We need a single-use sterile transfer cap for the side arm of our customers' 3 L disposable spinner flasks, so they can pump liquid in or out without opening the flask. It screws on in place of the plain cap, takes liquid from the floor of the flask, lets air through a 0.2 µm sterile barrier, and has a flexible line ending in a capped male luer lock to ISO 80369-7. We'd sell about 30,000 a year. It's a mid-priced product: it gets thrown away after one run, but a leak can cost a whole culture.

The arm has a GL45 thread (45.3 x 4, right hand, starting 4 mm below the rim), and its rim is 39 mm inside and 42.3 mm outside. Arms slope anywhere from 30 to 55 degrees from upright, with the middle of the rim about 220 mm above the floor. The flask is 188 mm across and 254 mm over the arm tips. Stay out of the middle 90 mm, where the paddle turns. The line has to suit pump heads for 3.2 mm bore, 1.6 mm wall tubing, and we want at least 500 mm of it free. Cells clump, so nothing in the liquid path should be narrower than 1.8 mm.

People fit it with gloves on. It should seal by hand within three turns and 2 N m, and the part they turn can't be over 60 mm across. Assume 200 mL/min, up to 0.5 bar in the line, the flask staying within 0.1 bar of the room, and a 15 N tug on any tube. It's used at 4 to 40 °C, wiped outside with 70% ethanol, and gamma sterilised in its bag at 25 to 40 kGy. No glue or metal may touch the liquid.

# The design

## What the sloping arm demands

The arm points down and inward, towards the paddle, but liquid must be taken from the floor near the wall. Its slope varies by 25°. The other loads are small:

- **Line pressure:** 0.5 bar.
- **Pull:** 15 N on any tube.
- **Closing:** at most 2 N m and three turns.
- **Flow:** at 200 mL/min, about 0.9 m of 3.2 mm bore loses only 0.01 bar (laminar, water). Clumps and the pump tubing set the bore, not pressure loss.

## Reaching the floor without meeting the paddle

| Choice | Option | Result |
|---|---|---|
| Leg in the flask | Straight rigid tube | At 30° it runs 220 × tan 30° = 127 mm sideways, across the paddle. Rejected |
| | Rigid tube bent for the middle slope | A 160 mm leg misses by 160 × tan 12.5° = 35 mm at either end of the range. Rejected |
| | Straight rigid tube on a soft elbow | The elbow gives to the slope. Chosen |
| Closure | One-piece cap | The bent leg would sweep round the flask as the cap turns. Rejected |
| | Ring turning on a separate insert | The leg keeps its aim while the insert is held. Chosen |
| Line joint at the cap | Barbed connector | Narrows the bore and adds a joint that can pull off. Rejected |
| | Soft sleeve moulded over the splice | Keeps 3.2 mm bore. Chosen |

The elbow turns 19° on a 155 mm radius, then 42° on 38 mm. The total of 61° exceeds the steepest 55°, so the free tube always leans outward, by 6 to 31°, and the wall or the floor pushes it back. Undeflected, the tip lies 159 mm along the arm's axis from the seal and 166 mm to the side. That is a drop of 159 cos 30° + 166 sin 30° = 221 mm at 30°, and 227 mm at 55°. Standing the tube up against the wall adds reach, and the elbow takes up the excess.

The elbow presses the tip onto the floor, where a square end would nearly close: a 6° lean lifts its far edge by only 6.35 × sin 6° = 0.7 mm. A slot 2 mm wide and 2 mm deep, sawn right across the tip, keeps at least 2 mm open on one side, whichever way the tube leans.

The elbow is 7.4 mm wide round a 3.2 mm passage, with a keel that makes it 12.2 mm deep across the plane of the bend. It therefore yields towards the wall but is about 2.5 times stiffer against the swirling liquid.

## A ring that turns while the tubes stay still

The ring is 54 mm across. Its 0.8 mm tongue, 30.6 mm inside, runs in a 30.2 mm groove in the insert. The insert's soft disc overlaps the tongue by 1 mm all round, which keeps the two together off the flask.

The ring's ceiling presses a 2 mm flange, whose 0.6 mm bead sits at 40.4 mm diameter. The bead's root spans 39.3 to 41.5 mm, within the arm's rim. I estimate 116 N of clamp at 1.8 N m, or 116 / (π × 40.4) = 0.9 N per mm of seal, squeezing the bead by 0.3 mm. The bead touches after 9.9 / 4 = 2.5 turns and is tight within another tenth of a turn.

## One soft family, fused instead of glued

Insert, elbow, sleeve and hoses are all TPE, so each moulding fuses to the part placed in its mould. The insert is moulded round the vent tube, the sleeve over spout and line, and the elbow on the insert's stub. The 30 mm spout is soft, so a tug bends it and levers the seal less. The dip tube is pressed 15 mm into the elbow; its 6.35 mm outside stretches a 5.8 mm bore by 9%.

## Letting air through

A standard 25 mm membrane is heat sealed to a land 1.5 mm wide. The open circle of 22 mm gives 380 mm². Ribs stand 0.09 mm off each face and catch the membrane if it bows; they then cover about 90 mm². At 200 mL/min that leaves about 70 mL/min per cm². The cover's plug centres it in the base before the rim is welded.

## Ending the line

The luer's barb crest is 4 mm in a 3.2 mm bore, a stretch of 1.25. The hose swells to about 6.8 mm there, and a collar of 6.25 mm bore squeezes its wall by about a fifth. The luer cap wedges on the 6% cone by 0.02 mm; that wedge seals it and is its stop.

## Making 30,000 a year

| Piece | Material | Process | What it asks of the shape |
|---|---|---|---|
| Screw ring | HDPE | Injection moulded, unscrewing core | Nothing beyond the thread wider than its crests; drafted flutes |
| Insert | TPE | Injected round the vent tube | Parting off the seal; tapered spout |
| Elbow | TPE | Injected on the insert's stub | Parting in the bend's plane; 2.1 mm wall round the passage |
| Sleeve | TPE | Injected over the splice | Parting in the bend's plane; a pin keeps the bore open |
| Dip tube | Medical PP | Extruded tubing, sawn | One section, square ends, a straight slot across the tip |
| Transfer line, vent tube | TPE | Extruded, cut | One section |
| Filter base and cover | PC | Injection moulded, ultrasonically welded | Same resin; energy director; slides for the barb |
| Collar | Medical PP | Injection moulded | Two pins meeting at the foot of the funnel |
| Luer cap | PC | Injection moulded | Slides round neck and lugs |
| Membrane | PVDF, water-repellent, 0.2 µm | Bought | Seat 0.3 mm over the disc |
| Male luer lock | PC | Bought, ISO 80369-7, 2 mm bore | Barb for 3.2 mm hose |

Of the eight moulds, three make the overmoulded joints, which need neither glue nor a connector.

## Order of assembly

1. Cut the tubes, saw the slot in the dip tube's tip and mould the insert round the vent tube.
2. Set spout and line on a loose pin, mould the sleeve, and draw the pin out through the insert.
3. Mould the elbow on the stub, strip it off its core and press in the dip tube, slot outward.
4. Pass the ring over line and vent tube, and snap its tongue into the groove.
5. Seal the membrane to its base, weld on the cover, test the filter and push it into the vent tube.
6. Slide the collar up the line, press in the luer and drive the collar over the barb.
7. Fit the luer cap, test by pressure decay, bag and irradiate.

## Check against the brief

| Target | Verdict |
|---|---|
| GL45 thread and rim | Met: 45.3 x 4; when centred, the bead's crest lies 0.5 mm or more inside both edges of the rim, and still 0.2 mm with the insert's 0.2 mm play in the ring and the ring's 0.14 mm on the neck taken up |
| Reaches the floor, arms at 30 to 55° | Met on geometry for 220 mm: free drop 227 mm at 55°, and 221 mm at 30°, where the wall stands the tube up and adds reach |
| Clear of the middle 90 mm | To be tested; estimated 56 mm from the flask's centre to the leg's centre line, about 51 mm to its surface |
| Free line 500 mm | Met: about 555 mm between sleeve and collar |
| Pump tubing 3.2 bore, 1.6 wall | Met: 3.2 bore, 6.35 outside |
| Passage 1.8 mm or more | Met on geometry: 2 mm, in the luer and in the slot across the dip tube's tip; the slot to be tested on the flask's floor |
| Three turns, 2 N m | Turns met at 2.55; torque estimated at 1.8 N m, to be tested, as is the bead's tightness at 0.1 bar once it has relaxed at 40 °C |
| 60 mm across | Met: 54 mm |
| Fitted with gloves on | To be tested: the ring has flutes 1.1 mm deep, but the insert's boss stands only 1.5 mm above it, so the other hand must steady the insert by its spout |
| 0.5 bar in the line | Peak hoop stress from the pressure in the soft parts 0.09 MPa, where the spout enters the sleeve; joints to be tested |
| 15 N on any tube | A straight pull gives 15 / 13.2 mm² = 1.1 MPa at the stub's root and 15 / 5.9 mm² = 2.5 MPa in the luer's barb; bonds, press fits and sideways tugs to be tested |
| 0.2 µm barrier | Met by the membrane's rating; its seal to be tested |
| 200 mL/min with the flask within 0.1 bar | To be tested with the chosen membrane |
| 4 to 40 °C, ethanol wipes, gamma | To be tested, chiefly the PP after 40 kGy |
| Luer to ISO 80369-7 | Bought to the standard; cap fit to be tested |
| No glue or metal in the liquid | Met: it touches only TPE, PP and PC, fused or pressed together |
| Mid-priced | Not costed; moulds, bought parts, assembly and irradiation have to be priced for 30,000 a year |

Some weak spots stay open. The bead's squeeze is the ring's only stop, so a strong hand can overtighten it; the ring needs a hard stop before release. The insert's thick boss fills through a thinner flange and may sink a little; if mould trials show this at the bead, the boss must be cored out further. The filter's barb has no collar, and needs one unless the joint withstands the 15 N tug. There is no valve, so flow stops only when the line is pinched or capped; I have to ask the buyer whether a pinch clamp should come with it.

design.py (build123d, millimetres) builds the pieces and their assembly, and ends with product, the parts list, where each made piece names the folder of its shop programs. Its other words: bodies: what moves as one, the first standing still; joins: how the copies of a body hold; joints: a tree, each at 0 in the pose drawn; holds_by: the pair that keeps a setting, or hand, or load; stops: copies that meet at the end of a range; order: each copy with the way it comes from, and how far; show: about six seconds of the product at work; comes_out: pulls right out; tube: a soft hose that may be pinched shut; yearly: how many are made in a year; spec: the ratings, loads, sizes and flows of such a product; lead: screwed in along its way.

FILE: design.py
from math import cos, pi, radians, tan

from build123d import *


# Screw ring, GL45 cap thread 45.3 x 4; heights along its axis count from its mouth
RING_D, RING_TOP_D, RING_H, RING_OPENING = 54, 52, 25.5, 33
BAND_H, BAND_STEP, PANEL_D, PANEL_DEPTH = 6, 0.5, 44, 0.2
FLUTES, FLUTE_R, FLUTE_DEPTH = 38, 1.6, 1.1
GL45_D, GL45_PITCH, THREAD_FROM, THREAD_TO = 45.3, 4, 6, 20.5
CEILING_Z, WELL_D = 22.5, 42.5  # the well is inside the thread's crests (42.58), so that the core unscrews
TONGUE_D, TONGUE_T, RING_PLAY = 30.6, 0.8, 0.2  # the tongue snaps into the insert's groove and turns in it

# Insert: its bead seals on the rim of the neck; heights count from the flange's underside
FLANGE_D, FLANGE_T = 42, 2
SEAL_Z = CEILING_Z - FLANGE_T
BEAD_D, BEAD_H, BEAD_ROOT, BEAD_CREST = 40.4, 0.6, 1.1, 0.3  # on the arm's rim, which is 39 inside and 42.3 outside
GROOVE_Z = FLANGE_T + TONGUE_T + RING_PLAY / 2
DISC_D, DISC_Z, BOSS_Z, BOSS_ANGLE, VENT_OFFSET = RING_OPENING - 2 * RING_PLAY, 3.8, 6.5, 70, 11.2
BOSS_ROWS = [(DISC_Z - 0.5, 32.2, 20), (DISC_Z + 0.7, 31.8, 13.5), (BOSS_Z, 31.4, 9.5)]  # height, length, width
SPOUT_D, SPOUT_TIP_D, SPOUT_BLEND = 6.6, 6, 0.4
ROOT_D, ROOT_END_D, ROOT_L, STUB_D, STUB_L = 12, 8, 5, 5.2, 5  # a cone steadies the stub that carries the elbow
BLANK_D, BLANK_DEPTH = 5, 3.5  # the unused third port is cored out from below

# Tubes. A route lists straight lengths and (turn about the tube, bend angle, bend radius).
TUBE_D, TUBE_BORE, VENT_BORE = 6.35, 3.2, 4
# From the sloping side arm of a 3 L spinner flask the dip tube runs down the wall to the floor; the soft elbow gives to the arm's slope
DIP_L, DIP_AIM = 152.4, 177.3
DIP_SLOT = 2  # width and depth of the slot across the tip, which lets clumps in while the tip stands on the floor
GENTLE_ARC, TIGHT_ARC = (0, 19, 155), (0, 42, 38)
SLEEVE_Z, SLEEVE_AIM, SLEEVE_LEAD, SLEEVE_BEND, SLEEVE_TAIL = 48.5, 240, 15.5, (0, 36, 34), 6.5
SLEEVE_BUTT, SPLICE_GAP = 10, 1.5  # the line starts inside the sleeve, whose melt fuses its end to the spout's
SPOUT_L = SLEEVE_Z + SLEEVE_BUTT - SPLICE_GAP - SEAL_Z - BOSS_Z
# The line has short straights before its tight bends
LINE_ROUTE = [SLEEVE_LEAD - SLEEVE_BUTT, SLEEVE_BEND, 10,
              (-43, 33, 25), (-24, 40, 65), (31, 39, 78), 10, (7, 145, 41), (4, 14, 52), 10, (-8, 100, 40),
              (-6, 30, 51), (18, 25, 82), (-9, 38, 61), (-5, 45, 78), (-2, 73, 51), 16]
VENT_AIM, VENT_ROUTE = -82, [9.5, (0, 20, 103), 10]  # its swelling over the barb is left off

# Elbow and sleeve: soft mouldings on the insert's stub and spout
ELBOW_D, KEEL_D, KEEL_DROP, ELBOW_LEG = 7.4, 7, 5, 20.5
ELBOW_ROUTE = [STUB_L, GENTLE_ARC, TIGHT_ARC, ELBOW_LEG]
SOCKET_D, SOCKET_L, SOCKET_NOSE_D, SOCKET_NOSE_L = 9.6, 16, 8.6, 2.5
SOCKET_BORE, SOCKET_FLOOR = 5.8, 12.5  # stretched 9% over the dip tube
PIN_MARK_D, PIN_MARK_Z, PIN_MARK_DROP = 1.8, 17.5, 4.2
PIN_MARK_DEPTH = 3
SLEEVE_D, SLEEVE_NOSE_D, SLEEVE_NOSE_L = 9.5, 7.8, 1.2

# Vent filter for a 25 mm membrane; heights count from the membrane's middle
FILTER_D, FILTER_RIM, DOME_H, HUB_D, HUB_H = 28, 1.9, 2.6, 6.4, 3
SPIGOT_H, SPIGOT_D, SPIGOT_CREST_D, SPIGOT_CREST_H, SPIGOT_TIP_D, SPIGOT_BORE = 13, 4.6, 5.2, 9, 4.6, 2.4
MEMBRANE_D, MEMBRANE_T, SEAT_D, OPEN_D = 25, 0.125, 25.3, 22  # heat sealed to the base's land, outside the open part
CHAMBER_H, CHANNEL_W = 0.7, 2
WELD_Z, DIRECTOR_H, DIRECTOR_W = 0.8, 0.3, 0.5  # the energy director melts until the cover lands on the base's rim
PILOT_PLAY, COVER_LAND_Z = 0.1, 0.15  # the cover's plug centres it and stays clear of the membrane
SUPPORT_RADII, SUPPORT_W, SUPPORT_H = (3.5, 5.5, 7.5, 9.5), 0.7, 0.55

# Male luer lock, a catalogue fitting, and its female cap, both to ISO 80369-7; heights count from the end of the line
LUER_TAPER, CONE_TIP_D, CONE_PROUD, CAP_MOUTH_D, CAP_DEPTH = 0.06, 3.96, 2.2, 4.29, 7.6
LOCK_D, LOCK_CREST_D, LOCK_LEAD, LOCK_STARTS, LOCK_FLOOR, LUER_BORE = 8, 7, 5, 2, 2.8, 2
RIDGE_CREST, RIDGE_FLANK, LOCK_CHAMFER = 0.4, tan(radians(25)), 0.8  # the ridges run from the floor out into the mouth's chamfer
LUER_D, LUER_L, LUER_RIB_D, LUER_RIBS, LUER_RIB_W = 10.2, 9, 11.2, 14, 1
BARB_L, BARB_D, BARB_CREST_D, BARB_CREST_L, BARB_TIP_D = 8.5, 3.4, 4, 4.5, 3  # for 3.2 mm hose
COLLAR_D, COLLAR_L, COLLAR_MOUTH_D = 12, 10, 8.4
COLLAR_BORE, COLLAR_GRIP_L = 6.25, 5.5  # slides on the free line, and squeezes its wall by a fifth on the barb's crest
COLLAR_ENTRY_D, COLLAR_ENTRY_L = 7.4, 1.5  # leads over the line where the barb swells it to 6.8
CAP_HUB_D, CAP_HUB_L, CAP_GRIP_D, CAP_GRIP_T, CAP_FLATS, CAP_FLATS_D = 6.5, 6.8, 11.7, 2.8, 8, 11
LUG_D, LUG_W, LUG_T, TAPER_PRESS, LUER_EDGE = 7.78, 2.8, 1.2, 0.02, 0.25
CONE_TIP_Z = LUER_L + CONE_PROUD
CONE_ROOT_D = CONE_TIP_D + LUER_TAPER * (CONE_TIP_Z - LOCK_FLOOR)
CAP_Z = CONE_TIP_Z - (CAP_MOUTH_D + TAPER_PRESS - CONE_TIP_D) / LUER_TAPER
RIDGE_Z = LOCK_FLOOR - 1  # the helix starts in the floor
LUG_RISE = LUG_W * LOCK_LEAD / (pi * LUG_D)  # the lugs' backs slope with the thread
RIDGE_AT_LUG = RIDGE_CREST + (LUG_D - LOCK_CREST_D) * RIDGE_FLANK  # its thickness where the lugs bear on it
CAP_TURN = (CAP_Z + LUG_T - LUG_RISE / 2 + RIDGE_AT_LUG / 2 - RIDGE_Z) / LOCK_LEAD * 360 - 90

DRAFT = tan(radians(1))
STANDING = (Align.CENTER, Align.CENTER, Align.MIN)
LIE_TURN, LIE_TILT = 15, 6.5


def follow(route):
    """The centre line of a route that starts along +z and bends toward +x, and the place at its end."""
    at, edges = Location(), []
    for row in route:
        if isinstance(row, tuple):
            turn, angle, radius = row
            arc = [at * Rot(0, 0, turn) * Pos(radius, 0, 0) * Rot(0, a, 0) * Pos(-radius, 0, 0) for a in (0, angle / 2, angle)]
            edges.append(Edge.make_three_point_arc(*(place.position for place in arc)))
            at = arc[-1]
        else:
            edges.append(Edge.make_line(at.position, (at * Pos(0, 0, row)).position))
            at = at * Pos(0, 0, row)
    return Wire(edges), at


def end_of(route):
    return follow(route)[1]


def tube(route, bore=0, d=TUBE_D):
    """Tubing along a route; without a bore, the room that it takes."""
    with BuildPart() as part:
        with BuildSketch():
            Circle(d / 2)
            if bore:
                Circle(bore / 2, mode=Mode.SUBTRACT)
        sweep(path=follow(route)[0])
    return part.part


# Where the pieces sit, with the ring's mouth as the origin
INSERT_AT = Pos(0, 0, SEAL_Z) * Rot(0, 0, BOSS_ANGLE)
ELBOW_AT = Pos(0, 0, SEAL_Z - ROOT_L) * Rot(180, 0, 0) * Rot(0, 0, DIP_AIM)
SOCKET_AT = end_of(ELBOW_ROUTE) * Rot(180, 0, 0)  # in the elbow: the socket's shoulder, looking inward
DIP_AT = ELBOW_AT * SOCKET_AT * Pos(0, 0, SOCKET_FLOOR) * Rot(180, 0, 0)
SLEEVE_AT = Pos(0, 0, SLEEVE_Z) * Rot(0, 0, SLEEVE_AIM)
LINE_AT = SLEEVE_AT * Pos(0, 0, SLEEVE_BUTT)
LUER_AT = LINE_AT * end_of(LINE_ROUTE)
CAP_AT = LUER_AT * Pos(0, 0, CAP_Z) * Rot(0, 0, CAP_TURN)
VENT_AT = INSERT_AT * Pos(VENT_OFFSET, 0, 0) * Rot(0, 0, VENT_AIM)
FILTER_AT = VENT_AT * end_of(VENT_ROUTE) * Pos(0, 0, HUB_H)
PIN_MARK = SOCKET_AT * Pos(ELBOW_D / 2, PIN_MARK_DROP, PIN_MARK_Z) * Rot(0, 90, 0)  # in the elbow


def make_screw_ring():
    band_r, body_r, top_r = RING_D / 2, RING_D / 2 - BAND_STEP, RING_TOP_D / 2
    bore_r, tongue_r, tongue_z = GL45_D / 2, TONGUE_D / 2, CEILING_Z + TONGUE_T
    with BuildPart() as ring:
        # Band, skirt, lip with a shallow panel and a tongue, and inside the well for the insert's flange and the thread
        with BuildSketch(Plane.XZ) as wall:
            Polygon((bore_r + 0.7, 0), (band_r, 0), (band_r - BAND_H * DRAFT, BAND_H - 0.4), (body_r, BAND_H), (top_r, RING_H),
                    (PANEL_D / 2 + PANEL_DEPTH, RING_H), (PANEL_D / 2, RING_H - PANEL_DEPTH), (RING_OPENING / 2 + 0.05, RING_H - PANEL_DEPTH),
                    (RING_OPENING / 2, tongue_z), (tongue_r, tongue_z), (tongue_r, CEILING_Z + 0.4), (tongue_r + 0.4, CEILING_Z),
                    (WELL_D / 2 - 0.05, CEILING_Z), (WELL_D / 2, THREAD_TO), (bore_r, THREAD_TO), (bore_r, THREAD_FROM), align=None)
            fillet(wall.vertices().group_by(Axis.Y)[-1].sort_by(Axis.X)[-1], 1.8)
        revolve(axis=Axis.Z)
        # Grip flutes open toward the top, for draft
        with PolarLocations(body_r + FLUTE_R - FLUTE_DEPTH, FLUTES), Locations(Pos(0, 0, BAND_H + 0.05) * Rot(0, -1.2, 0)):
            Cone(FLUTE_R - 0.1, FLUTE_R + 0.1, RING_H - BAND_H + 1, align=STANDING, mode=Mode.SUBTRACT)
    return ring.part


def spout():
    """The room that the insert's soft spout takes, from the top of the boss."""
    return Solid.make_cone(SPOUT_D / 2, SPOUT_TIP_D / 2, SPOUT_L)


def make_insert():
    bead_r, groove_r = BEAD_D / 2, TONGUE_D / 2 - RING_PLAY
    with BuildPart() as insert:
        # Oblong boss and its spout
        for height, length, width in BOSS_ROWS:
            with BuildSketch(Plane.XY.offset(height)):
                SlotOverall(length, width)
        loft()
        fillet(insert.edges().group_by(Axis.Z)[-1], 1)
        with Locations((0, 0, BOSS_Z)):
            add(spout())
        fillet(insert.edges().filter_by(GeomType.CIRCLE).sort_by_distance((0, 0, BOSS_Z))[0], SPOUT_BLEND)
        # Stub and its root, flange with the sealing bead, groove for the ring, disc
        with BuildSketch(Plane.XZ):
            Polygon((0, -ROOT_L - STUB_L), (STUB_D / 2 - 0.1, -ROOT_L - STUB_L), (STUB_D / 2, -ROOT_L), (ROOT_END_D / 2, -ROOT_L), (ROOT_D / 2, 0),
                    (bead_r - BEAD_ROOT / 2, 0), (bead_r - BEAD_CREST / 2, -BEAD_H), (bead_r + BEAD_CREST / 2, -BEAD_H), (bead_r + BEAD_ROOT / 2, 0),
                    (FLANGE_D / 2, 0), (FLANGE_D / 2, FLANGE_T), (groove_r, FLANGE_T), (groove_r, GROOVE_Z), (DISC_D / 2, GROOVE_Z),
                    (DISC_D / 2, DISC_Z - 0.4), (DISC_D / 2 - 0.8, DISC_Z), (0, DISC_Z), align=None)
        revolve(axis=Axis.Z)
        # Liquid port, vent port and a blank
        Hole(TUBE_BORE / 2)
        with Locations((VENT_OFFSET, 0)):
            Hole(TUBE_D / 2)
        with Locations((-VENT_OFFSET, 0)):
            Cone(BLANK_D / 2, BLANK_D / 2 - 0.3, BLANK_DEPTH, align=STANDING, mode=Mode.SUBTRACT)
    return insert.part


def make_dip_tube():
    """Its far end, the tip, is slotted so that the flask's floor can't close it."""
    with BuildPart() as dip:
        add(tube([DIP_L], TUBE_BORE))
        with Locations((0, 0, DIP_L)):
            Box(TUBE_D + 1, DIP_SLOT, 2 * DIP_SLOT, mode=Mode.SUBTRACT)
    return dip.part


def make_transfer_line():
    return tube(LINE_ROUTE, TUBE_BORE)


def make_vent_tube():
    return tube(VENT_ROUTE, VENT_BORE)


def elbow_outside():
    """A soft bend that starts on the insert's root, with a keel that stiffens it against the stirred medium."""
    lean = (ELBOW_D - KEEL_D) / 2 / KEEL_DROP
    side = Vector((1 - lean ** 2) ** 0.5, -lean)
    back, keel = side * ELBOW_D / 2, side * KEEL_D / 2 - (0, KEEL_DROP)
    with BuildPart() as elbow:
        with BuildSketch():
            with BuildLine():
                ThreePointArc(back, (0, ELBOW_D / 2), (-back.X, back.Y))
                ThreePointArc(keel, (0, -KEEL_DROP - KEEL_D / 2), (-keel.X, keel.Y))
                Line(back, keel)
                Line((-back.X, back.Y), (-keel.X, keel.Y))
            make_face()
        sweep(path=follow(ELBOW_ROUTE)[0])
        fillet(elbow.faces().sort_by_distance(SOCKET_AT.position)[0].edges(), 2)
        with BuildSketch(Plane(SOCKET_AT * Plane.XZ.location)) as socket:
            Polygon((0, -SOCKET_NOSE_L), (SOCKET_NOSE_D / 2, -SOCKET_NOSE_L), (SOCKET_NOSE_D / 2 + 0.2, -0.4), (SOCKET_D / 2, -0.1),
                    (SOCKET_D / 2, SOCKET_L), (0, SOCKET_L), align=None)
            fillet(socket.vertices().group_by(Axis.Y)[-1].sort_by(Axis.X)[-1], 2)
            fillet(socket.vertices().group_by(Axis.Y)[0].sort_by(Axis.X)[-1], 0.7)
        revolve(axis=Axis(SOCKET_AT))
    return elbow.part


def elbow_core():
    """The passage, and the socket for the dip tube with its lead-in."""
    with BuildPart() as core:
        with BuildSketch(Plane(SOCKET_AT * Plane.XZ.location)):
            Polygon((0, -SOCKET_NOSE_L), (TUBE_D / 2 + 0.15, -SOCKET_NOSE_L), (SOCKET_BORE / 2, 1 - SOCKET_NOSE_L),
                    (SOCKET_BORE / 2, SOCKET_FLOOR), (0, SOCKET_FLOOR), align=None)
        revolve(axis=Axis(SOCKET_AT))
        add(tube(ELBOW_ROUTE, d=TUBE_BORE))
    return core.part


def make_elbow():
    with BuildPart() as elbow:
        add(elbow_outside())
        add(elbow_core(), mode=Mode.SUBTRACT)
        Cone(STUB_D / 2, STUB_D / 2 - 0.1, STUB_L, align=STANDING, mode=Mode.SUBTRACT)
        with Locations(PIN_MARK):
            Hole(PIN_MARK_D / 2, PIN_MARK_DEPTH)
    return elbow.part


def make_sleeve():
    route = [SLEEVE_LEAD, SLEEVE_BEND, SLEEVE_TAIL]
    with BuildPart() as sleeve:
        with BuildSketch():
            Circle(SLEEVE_D / 2)
        sweep(path=follow(route)[0])
        fillet(sleeve.faces().filter_by(GeomType.PLANE).edges(), 0.7)
        with BuildSketch(Plane(end_of(route))):
            Circle(SLEEVE_NOSE_D / 2)
        extrude(amount=SLEEVE_NOSE_L)
        # The rooms of spout and line, and the passage between them
        with Locations((0, 0, SEAL_Z + BOSS_Z - SLEEVE_Z)):
            add(spout(), mode=Mode.SUBTRACT)
        with Locations((0, 0, SLEEVE_BUTT)):
            add(tube([SLEEVE_LEAD - SLEEVE_BUTT, SLEEVE_BEND, SLEEVE_TAIL + SLEEVE_NOSE_L]), mode=Mode.SUBTRACT)
        Hole(TUBE_BORE / 2, SLEEVE_LEAD)
    return sleeve.part


def filter_half(land_z, rim):
    """A disc with a hose barb, a land for the membrane's edge, and support rings parted by four channels."""
    seat_r = SEAT_D / 2
    with BuildPart() as half:
        with BuildSketch(Plane.XY.offset(CHAMBER_H)):
            for r in SUPPORT_RADII[::-1]:
                Circle(r + SUPPORT_W / 2)
                Circle(r - SUPPORT_W / 2, mode=Mode.SUBTRACT)
            with PolarLocations(0, 2, angular_range=180):
                Rectangle(OPEN_D, CHANNEL_W, mode=Mode.SUBTRACT)
        extrude(amount=-SUPPORT_H)
        with BuildSketch(Plane.XZ):
            Polygon((SPIGOT_BORE / 2 + 0.1, CHAMBER_H), (OPEN_D / 2 - 0.1, CHAMBER_H), (OPEN_D / 2, land_z), *rim,
                    (FILTER_D / 2, FILTER_RIM - 0.3), (FILTER_D / 2 - 0.3, FILTER_RIM), (seat_r, FILTER_RIM), (seat_r - 0.3, FILTER_RIM - 0.3),
                    (OPEN_D / 2 + 0.3, FILTER_RIM - 0.3), (OPEN_D / 2, FILTER_RIM), (HUB_D / 2 + 0.4, DOME_H), (HUB_D / 2, HUB_H),
                    (SPIGOT_D / 2, HUB_H), (SPIGOT_D / 2, SPIGOT_CREST_H - 0.1), (SPIGOT_CREST_D / 2, SPIGOT_CREST_H),
                    (SPIGOT_TIP_D / 2, SPIGOT_H - 0.3), (SPIGOT_TIP_D / 2 - 0.25, SPIGOT_H), (SPIGOT_BORE / 2, SPIGOT_H), align=None)
        revolve(axis=Axis.Z)
    return half.part


def make_filter_base():
    """The membrane is heat sealed to its land. Its rim locates the cover and carries the energy director."""
    land_z, director_r = MEMBRANE_T / 2, (SEAT_D + FILTER_D) / 4
    return filter_half(land_z, [(SEAT_D / 2, land_z), (SEAT_D / 2, -WELD_Z), (director_r - DIRECTOR_W / 2, -WELD_Z), (director_r, -WELD_Z - DIRECTOR_H),
                                (director_r + DIRECTOR_W / 2, -WELD_Z), (FILTER_D / 2, -WELD_Z)])


def make_filter_cover():
    """Its plug enters the base's rim before the weld starts, and its flange is the weld's stop."""
    plug_r = SEAT_D / 2 - PILOT_PLAY
    return filter_half(COVER_LAND_Z, [(plug_r - 0.1, COVER_LAND_Z), (plug_r, COVER_LAND_Z + 0.1), (plug_r, WELD_Z), (FILTER_D / 2, WELD_Z)])


def make_membrane():
    with BuildPart() as membrane:
        Cylinder(MEMBRANE_D / 2, MEMBRANE_T)
    return membrane.part


def lock_ridge():
    """One start of the lock thread."""
    root_r, crest_r = LOCK_D / 2 + 0.1, LOCK_CREST_D / 2
    root = RIDGE_CREST + 2 * (root_r - crest_r) * RIDGE_FLANK
    with BuildPart() as ridge:
        with BuildSketch(Plane.XZ):
            Polygon((crest_r, -RIDGE_CREST / 2), (root_r, -root / 2), (root_r, root / 2), (crest_r, RIDGE_CREST / 2), align=None)
        sweep(path=Edge.make_helix(LOCK_LEAD, LUER_L - RIDGE_Z, LOCK_D / 2), is_frenet=True)
    return ridge.part


def make_male_luer():
    ridge, mouth_r = lock_ridge(), LOCK_CREST_D / 2 + LOCK_CHAMFER
    with BuildPart() as luer:
        # Closed floor and lock collar with its two-start thread
        with BuildSketch(Plane.XZ):
            Polygon((0, 0), (LUER_RIB_D / 2, 0), (LUER_RIB_D / 2 - LOCK_FLOOR * DRAFT, LOCK_FLOOR), (LUER_D / 2 + LUER_L * DRAFT, LOCK_FLOOR),
                    (LUER_D / 2, LUER_L), (LOCK_D / 2, LUER_L), (LOCK_D / 2, LOCK_FLOOR), (0, LOCK_FLOOR), align=None)
        revolve(axis=Axis.Z)
        with PolarLocations(0, LOCK_STARTS), Locations((0, 0, RIDGE_Z)):
            add(ridge)
        with Locations((0, 0, LUER_L - 1)):
            Cone(mouth_r - 1, mouth_r + 1, 2, align=STANDING, mode=Mode.SUBTRACT)
        # Barb, 6% cone and bore
        with BuildSketch(Plane.XZ):
            Polygon((0, -BARB_L), (BARB_TIP_D / 2, -BARB_L), (BARB_CREST_D / 2, -BARB_CREST_L), (BARB_D / 2, 0.1 - BARB_CREST_L),
                    (BARB_D / 2, -0.3), (BARB_D / 2 + 0.3, 0), (CONE_ROOT_D / 2 + 0.3, LOCK_FLOOR), (CONE_ROOT_D / 2 - 0.3 * LUER_TAPER / 2, LOCK_FLOOR + 0.3),
                    ((CONE_TIP_D + LUER_EDGE * LUER_TAPER) / 2, CONE_TIP_Z - LUER_EDGE), (CONE_TIP_D / 2 - LUER_EDGE, CONE_TIP_Z), (0, CONE_TIP_Z), align=None)
        revolve(axis=Axis.Z)
        Hole(LUER_BORE / 2)
        # Grip ribs
        with PolarLocations(LUER_RIB_D / 2 - LUER_RIB_W / 2 - 0.15, LUER_RIBS), Locations((0, 0, LOCK_FLOOR)):
            Cone(LUER_RIB_W / 2 + 0.07, LUER_RIB_W / 2 - 0.05, LUER_L - LOCK_FLOOR - 0.5, align=STANDING)
    return luer.part


def make_collar():
    """Its face at z = 0 lies against the luer. A funnel takes the line in, and a short cone leads over the barb."""
    with BuildPart() as collar:
        with BuildSketch(Plane.XZ) as wall:
            Polygon((COLLAR_ENTRY_D / 2, 0), (COLLAR_D / 2, 0), (COLLAR_D / 2 - COLLAR_L * DRAFT, -COLLAR_L), (COLLAR_MOUTH_D / 2, -COLLAR_L),
                    (COLLAR_MOUTH_D / 2 - 0.1, 2 - COLLAR_L), (COLLAR_BORE / 2, -COLLAR_GRIP_L), (COLLAR_BORE / 2, -COLLAR_ENTRY_L), align=None)
            fillet(wall.vertices().group_by(Axis.Y)[0], 0.5)
        revolve(axis=Axis.Z)
    return collar.part


def make_luer_cap():
    top_z = CAP_HUB_L + CAP_GRIP_T
    with BuildPart() as cap:
        # Two lugs run in the lock thread
        with BuildSketch(Plane.XZ.offset(CAP_HUB_D / 2 - 0.5)):
            Polygon((-LUG_W / 2, 0), (LUG_W / 2, 0), (LUG_W / 2, LUG_T), (-LUG_W / 2, LUG_T - LUG_RISE), align=None)
        add(Rot(0, 0, 180) * extrude(amount=LUG_D / 2))
        Cylinder(LUG_D / 2, LUG_T, align=STANDING, mode=Mode.INTERSECT)
        with BuildSketch(Plane.XZ):
            Polygon((CAP_MOUTH_D / 2 + LUER_EDGE, 0), (CAP_HUB_D / 2, 0), (CAP_HUB_D / 2, CAP_HUB_L - 0.5), (CAP_HUB_D / 2 + 0.3, CAP_HUB_L - 0.2),
                    (CAP_GRIP_D / 2, CAP_HUB_L), (CAP_GRIP_D / 2 - CAP_GRIP_T * DRAFT, top_z - 0.4), (CAP_GRIP_D / 2 - 0.7, top_z), (0, top_z), (0, CAP_DEPTH),
                    ((CAP_MOUTH_D - LUER_TAPER * CAP_DEPTH) / 2, CAP_DEPTH), ((CAP_MOUTH_D - LUER_TAPER * LUER_EDGE) / 2, LUER_EDGE), align=None)
        revolve(axis=Axis.Z)
        # Flats on the grip
        with BuildSketch():
            RegularPolygon(CAP_FLATS_D / 2 + CAP_HUB_L * DRAFT, CAP_FLATS, major_radius=False, rotation=180 / CAP_FLATS)
        extrude(amount=top_z, taper=1, mode=Mode.INTERSECT)
    return cap.part


LYING = Pos(0, 0, RING_D / 2 * cos(radians(LIE_TILT))) * Rot(0, 0, LIE_TURN) * Rot(90 - LIE_TILT, 0, 0)


def point(place, x=0, y=0, z=0):
    return list((LYING * place * Pos(x, y, z)).position)


def way(place, length=1):
    return list(Plane(LYING * place).z_dir * length)


if __name__ == "__main__":
    assembly = Compound(children=[
        LYING * make_screw_ring(),  # Screw ring-1
        LYING * INSERT_AT * make_insert(),  # Insert-1
        LYING * ELBOW_AT * make_elbow(),  # Elbow-1
        LYING * DIP_AT * make_dip_tube(),  # Dip tube-1
        LYING * SLEEVE_AT * make_sleeve(),  # Sleeve-1
        LYING * LINE_AT * make_transfer_line(),  # Transfer line-1
        LYING * VENT_AT * make_vent_tube(),  # Vent tube-1
        LYING * FILTER_AT * Rot(180, 0, 0) * make_filter_base(),  # Filter base-1
        LYING * FILTER_AT * make_membrane(),  # Membrane-1
        LYING * FILTER_AT * make_filter_cover(),  # Filter cover-1
        LYING * LUER_AT * make_collar(),  # Collar-1
        LYING * LUER_AT * make_male_luer(),  # Male luer-1
        LYING * CAP_AT * make_luer_cap(),  # Luer cap-1
    ])

RING_THREAD = {"male": False, "d": GL45_D, "pitch": GL45_PITCH, "from": [0, 0, THREAD_FROM], "to": [0, 0, THREAD_TO]}
UNLOCK, UNCAP = 270, 450  # degrees: the lugs leave the thread, the cap leaves the cone
WEDGE = round(TAPER_PRESS / LUER_TAPER / LOCK_LEAD * 360)  # degrees in which the tapers go from touching to tight
NECK_LEAD_IN, SEAL_SQUEEZE = 4, 0.3  # from the neck's rim to its thread, and what 1.8 N m presses the bead in
SEAT = round((SEAL_Z - BEAD_H - THREAD_FROM - NECK_LEAD_IN) / GL45_PITCH * 360)  # degrees of the ring until the bead touches
SEATED = SEAT + round(SEAL_SQUEEZE / GL45_PITCH * 360)
RING_GRIP = point(Location(), x=-RING_TOP_D / 2, z=(BAND_H + RING_H) / 2)
LUER_GRIP = point(LUER_AT, x=LUER_RIB_D / 2, z=LUER_L / 2)
CAP_GRIP = point(CAP_AT, x=CAP_FLATS_D / 2, z=CAP_HUB_L + CAP_GRIP_T / 2)

product = {
    "name": "GL45 aseptic transfer cap for the side arm of a 3 L spinner flask, with dip tube, vent filter and luer line",
    "yearly": 30000,
    "pieces": {
        "Screw ring": {"folder": "screw_ring", "material": "HDPE", "finish": "#fa4a0c plastic", "threads": [RING_THREAD]},
        "Insert": {"folder": "insert", "material": "TPE", "finish": "#f4f2ec plastic"},
        "Elbow": {"folder": "elbow", "material": "TPE", "finish": "#f4f2ec plastic"},
        "Dip tube": {"folder": "dip_tube", "material": "PP medical", "finish": "clear"},
        "Sleeve": {"folder": "sleeve", "material": "TPE", "finish": "#f4f2ec plastic"},
        "Transfer line": {"folder": "transfer_line", "material": "TPE", "finish": "clear", "tube": TUBE_D},
        "Vent tube": {"folder": "vent_tube", "material": "TPE", "finish": "clear", "tube": TUBE_D},
        "Filter base": {"folder": "filter_base", "material": "PC", "finish": "clear"},
        "Membrane": {"bought": "hydrophobic PVDF filter membrane 0.2 um, 25 mm disc", "material": "PVDF", "finish": "white plastic", "grams": 0.04},
        "Filter cover": {"folder": "filter_cover", "material": "PC", "finish": "clear"},
        "Collar": {"folder": "collar", "material": "PP medical", "finish": "#0a84c8 plastic"},
        "Male luer": {"bought": "ISO 80369-7 male luer lock with barb for 3.2 mm hose", "material": "PC", "finish": "clear", "grams": 0.8},
        "Luer cap": {"folder": "luer_cap", "material": "PC", "finish": "clear"},
    },
    "bodies": {"tube set": ["Insert-1"], "ring": ["Screw ring-1"], "luer cap": ["Luer cap-1"]},
    "joins": [
        ["Insert-1", "Vent tube-1", "overmould"], ["Elbow-1", "Insert-1", "overmould"],
        ["Sleeve-1", "Insert-1", "overmould"], ["Sleeve-1", "Transfer line-1", "overmould"],
        # Socket and hoses are stretched over tube and barbs, and the collar squeezes the swollen line; they are drawn unswollen
        ["Elbow-1", "Dip tube-1", "press"], ["Filter base-1", "Vent tube-1", "press"],
        ["Male luer-1", "Transfer line-1", "press"], ["Collar-1", "Transfer line-1", "press"],
        # A hot die melts the base's land into the membrane's pores all round
        ["Membrane-1", "Filter base-1", "weld"],
        # An ultrasonic weld; the energy director is drawn unmelted
        ["Filter cover-1", "Filter base-1", "weld"],
    ],
    "joints": [
        # Off the flask the ring spins freely; on a neck, which is no piece here, it is a screw that clamps the insert
        {"name": "ring", "type": "hinge", "on": "tube set", "moves": "ring", "at": point(INSERT_AT), "axis": way(INSERT_AT)},
        {"name": "uncap", "type": "screw", "on": "tube set", "moves": "luer cap", "at": point(CAP_AT), "axis": way(CAP_AT),
         "pitch": LOCK_LEAD, "range": [0, UNCAP], "comes_out": True, "holds_by": ["Luer cap-1", "Male luer-1"]},
    ],
    "stops": [{"joint": "uncap", "at": 0, "between": ["Luer cap-1", "Male luer-1"]}],
    "order": [
        # Insert, sleeve and elbow are moulded in place, round what is put before them, and come from no side
        {"put": ["Vent tube-1"]},
        {"put": ["Insert-1"], "from": way(INSERT_AT, -1), "travel": 45},
        {"put": ["Screw ring-1"], "from": way(INSERT_AT), "travel": 80},
        {"put": ["Transfer line-1"], "from": way(LINE_AT), "travel": 15},
        {"put": ["Sleeve-1"], "from": way(SLEEVE_AT), "travel": 20},
        {"put": ["Elbow-1"], "from": way(ELBOW_AT), "travel": 25},
        {"put": ["Dip tube-1"], "from": way(DIP_AT), "travel": 25},
        {"group": "filter", "steps": [
            {"put": ["Filter base-1"]},
            {"put": ["Membrane-1"], "from": way(FILTER_AT), "travel": 10},
            {"put": ["Filter cover-1"], "from": way(FILTER_AT), "travel": 10}]},
        {"put": ["@filter"], "from": way(FILTER_AT), "travel": 15},
        # The collar waits further up the line, and is driven forward over the barb once the luer is in
        {"put": ["Collar-1"], "from": way(LUER_AT), "travel": 15},
        {"put": ["Male luer-1"], "from": way(LUER_AT), "travel": 15},
        {"put": ["Luer cap-1"], "from": way(CAP_AT), "travel": 6.5, "lead": LOCK_LEAD, "at": point(CAP_AT)},
    ],
    "show": [{"move": {"ring": -360}, "seconds": 2}, {"move": {"uncap": UNCAP}, "seconds": 2}, {"move": {"uncap": 0}, "seconds": 2}],
    "spec": {
        "mates": [["Screw ring-1", "GL45 cap"], ["Male luer-1", "luer male lock"], ["Luer cap-1", "luer female lock"]],
        "wetted": ["Dip tube-1", "Sleeve-1", "Transfer line-1", "Male luer-1", "Luer cap-1", "Elbow-1", "Insert-1"],
        "meets": ["water", "ethanol"], "range_c": [4, 40], "bar": 0.5, "grams": 53,
        "flows": [
            {"of": "water", "bar": 0.5, "in": point(DIP_AT, z=DIP_L - DIP_SLOT - 1), "out": point(LUER_AT, z=CONE_TIP_Z - 1),
             "open": {"uncap": UNCAP}, "bore": 1.8},
            {"of": "water", "bar": 0.5, "in": point(DIP_AT, z=DIP_L - DIP_SLOT - 1), "out": point(LUER_AT, x=(CONE_ROOT_D + LOCK_CREST_D) / 4, z=LOCK_FLOOR + 1),
             "open": {"uncap": UNCAP}, "shut": {"uncap": 0}},
            {"of": "air", "bar": 0.1, "in": point(FILTER_AT, z=SPIGOT_H - 1), "out": point(VENT_AT, z=1)},
        ],
        "loads": [{"in": "Transfer line-1", "bar": 0.5}, {"on": "Male luer-1", "newtons": 15, "way": way(LUER_AT)}],
        # While the ring is screwed on or off the flask is held too, and the luer is connected with its cap taken away
        "acts": [
            {"act": "lift", "mate": "bench", "from": 0, "to": 200, "grip": "Screw ring-1", "at": RING_GRIP, "by": ["weight"],
             "curve": [[0, 0], [10, 0.3], [200, 0.5]], "source": "worked"},
            {"act": "turn the ring on the insert, to aim the dip tube", "joint": "ring", "from": 0, "to": -360,
             "grip": "Screw ring-1", "at": RING_GRIP, "hold": "Insert-1", "by": [["Screw ring-1", "Insert-1"]],
             "curve": [[0, 2], [-10, 1.5], [-360, 1.5]], "source": "worked"},
            {"act": "screw cap close", "mate": "GL45 neck", "from": 0, "to": SEATED, "grip": "Screw ring-1", "at": RING_GRIP, "hold": "Insert-1",
             "by": ["Insert-1", "thread of the neck"], "curve": [[0, 20], [SEAT, 40], [SEATED, 1800]], "source": "worked"},
            {"act": "luer lock open", "joint": "uncap", "from": 0, "to": UNLOCK, "grip": "Luer cap-1", "at": CAP_GRIP, "hold": "Male luer-1",
             "by": [["Luer cap-1", "Male luer-1"]], "curve": [[0, 80], [WEDGE, 1], [UNLOCK, 0.5]], "source": "worked"},
            {"act": "luer lock connect", "mate": "luer female lock", "from": 0, "to": UNLOCK, "grip": "Male luer-1", "at": LUER_GRIP,
             "by": ["taper of the mating luer"], "curve": [[0, 1], [UNLOCK - WEDGE, 2], [UNLOCK, 120]], "source": "ISO 80369-7 test torque"},
            {"act": "luer lock close", "joint": "uncap", "from": UNLOCK, "to": 0, "grip": "Luer cap-1", "at": CAP_GRIP, "hold": "Male luer-1",
             "by": [["Luer cap-1", "Male luer-1"]], "curve": [[UNLOCK, 0.5], [WEDGE, 1], [0, 120]], "source": "worked"},
            {"act": "screw cap open", "mate": "GL45 neck", "from": SEATED, "to": 0, "grip": "Screw ring-1", "at": RING_GRIP, "hold": "Insert-1",
             "by": ["Insert-1", "thread of the neck"], "curve": [[SEATED, 1300], [SEAT, 40], [0, 20]], "source": "worked"},
        ],
    },
}
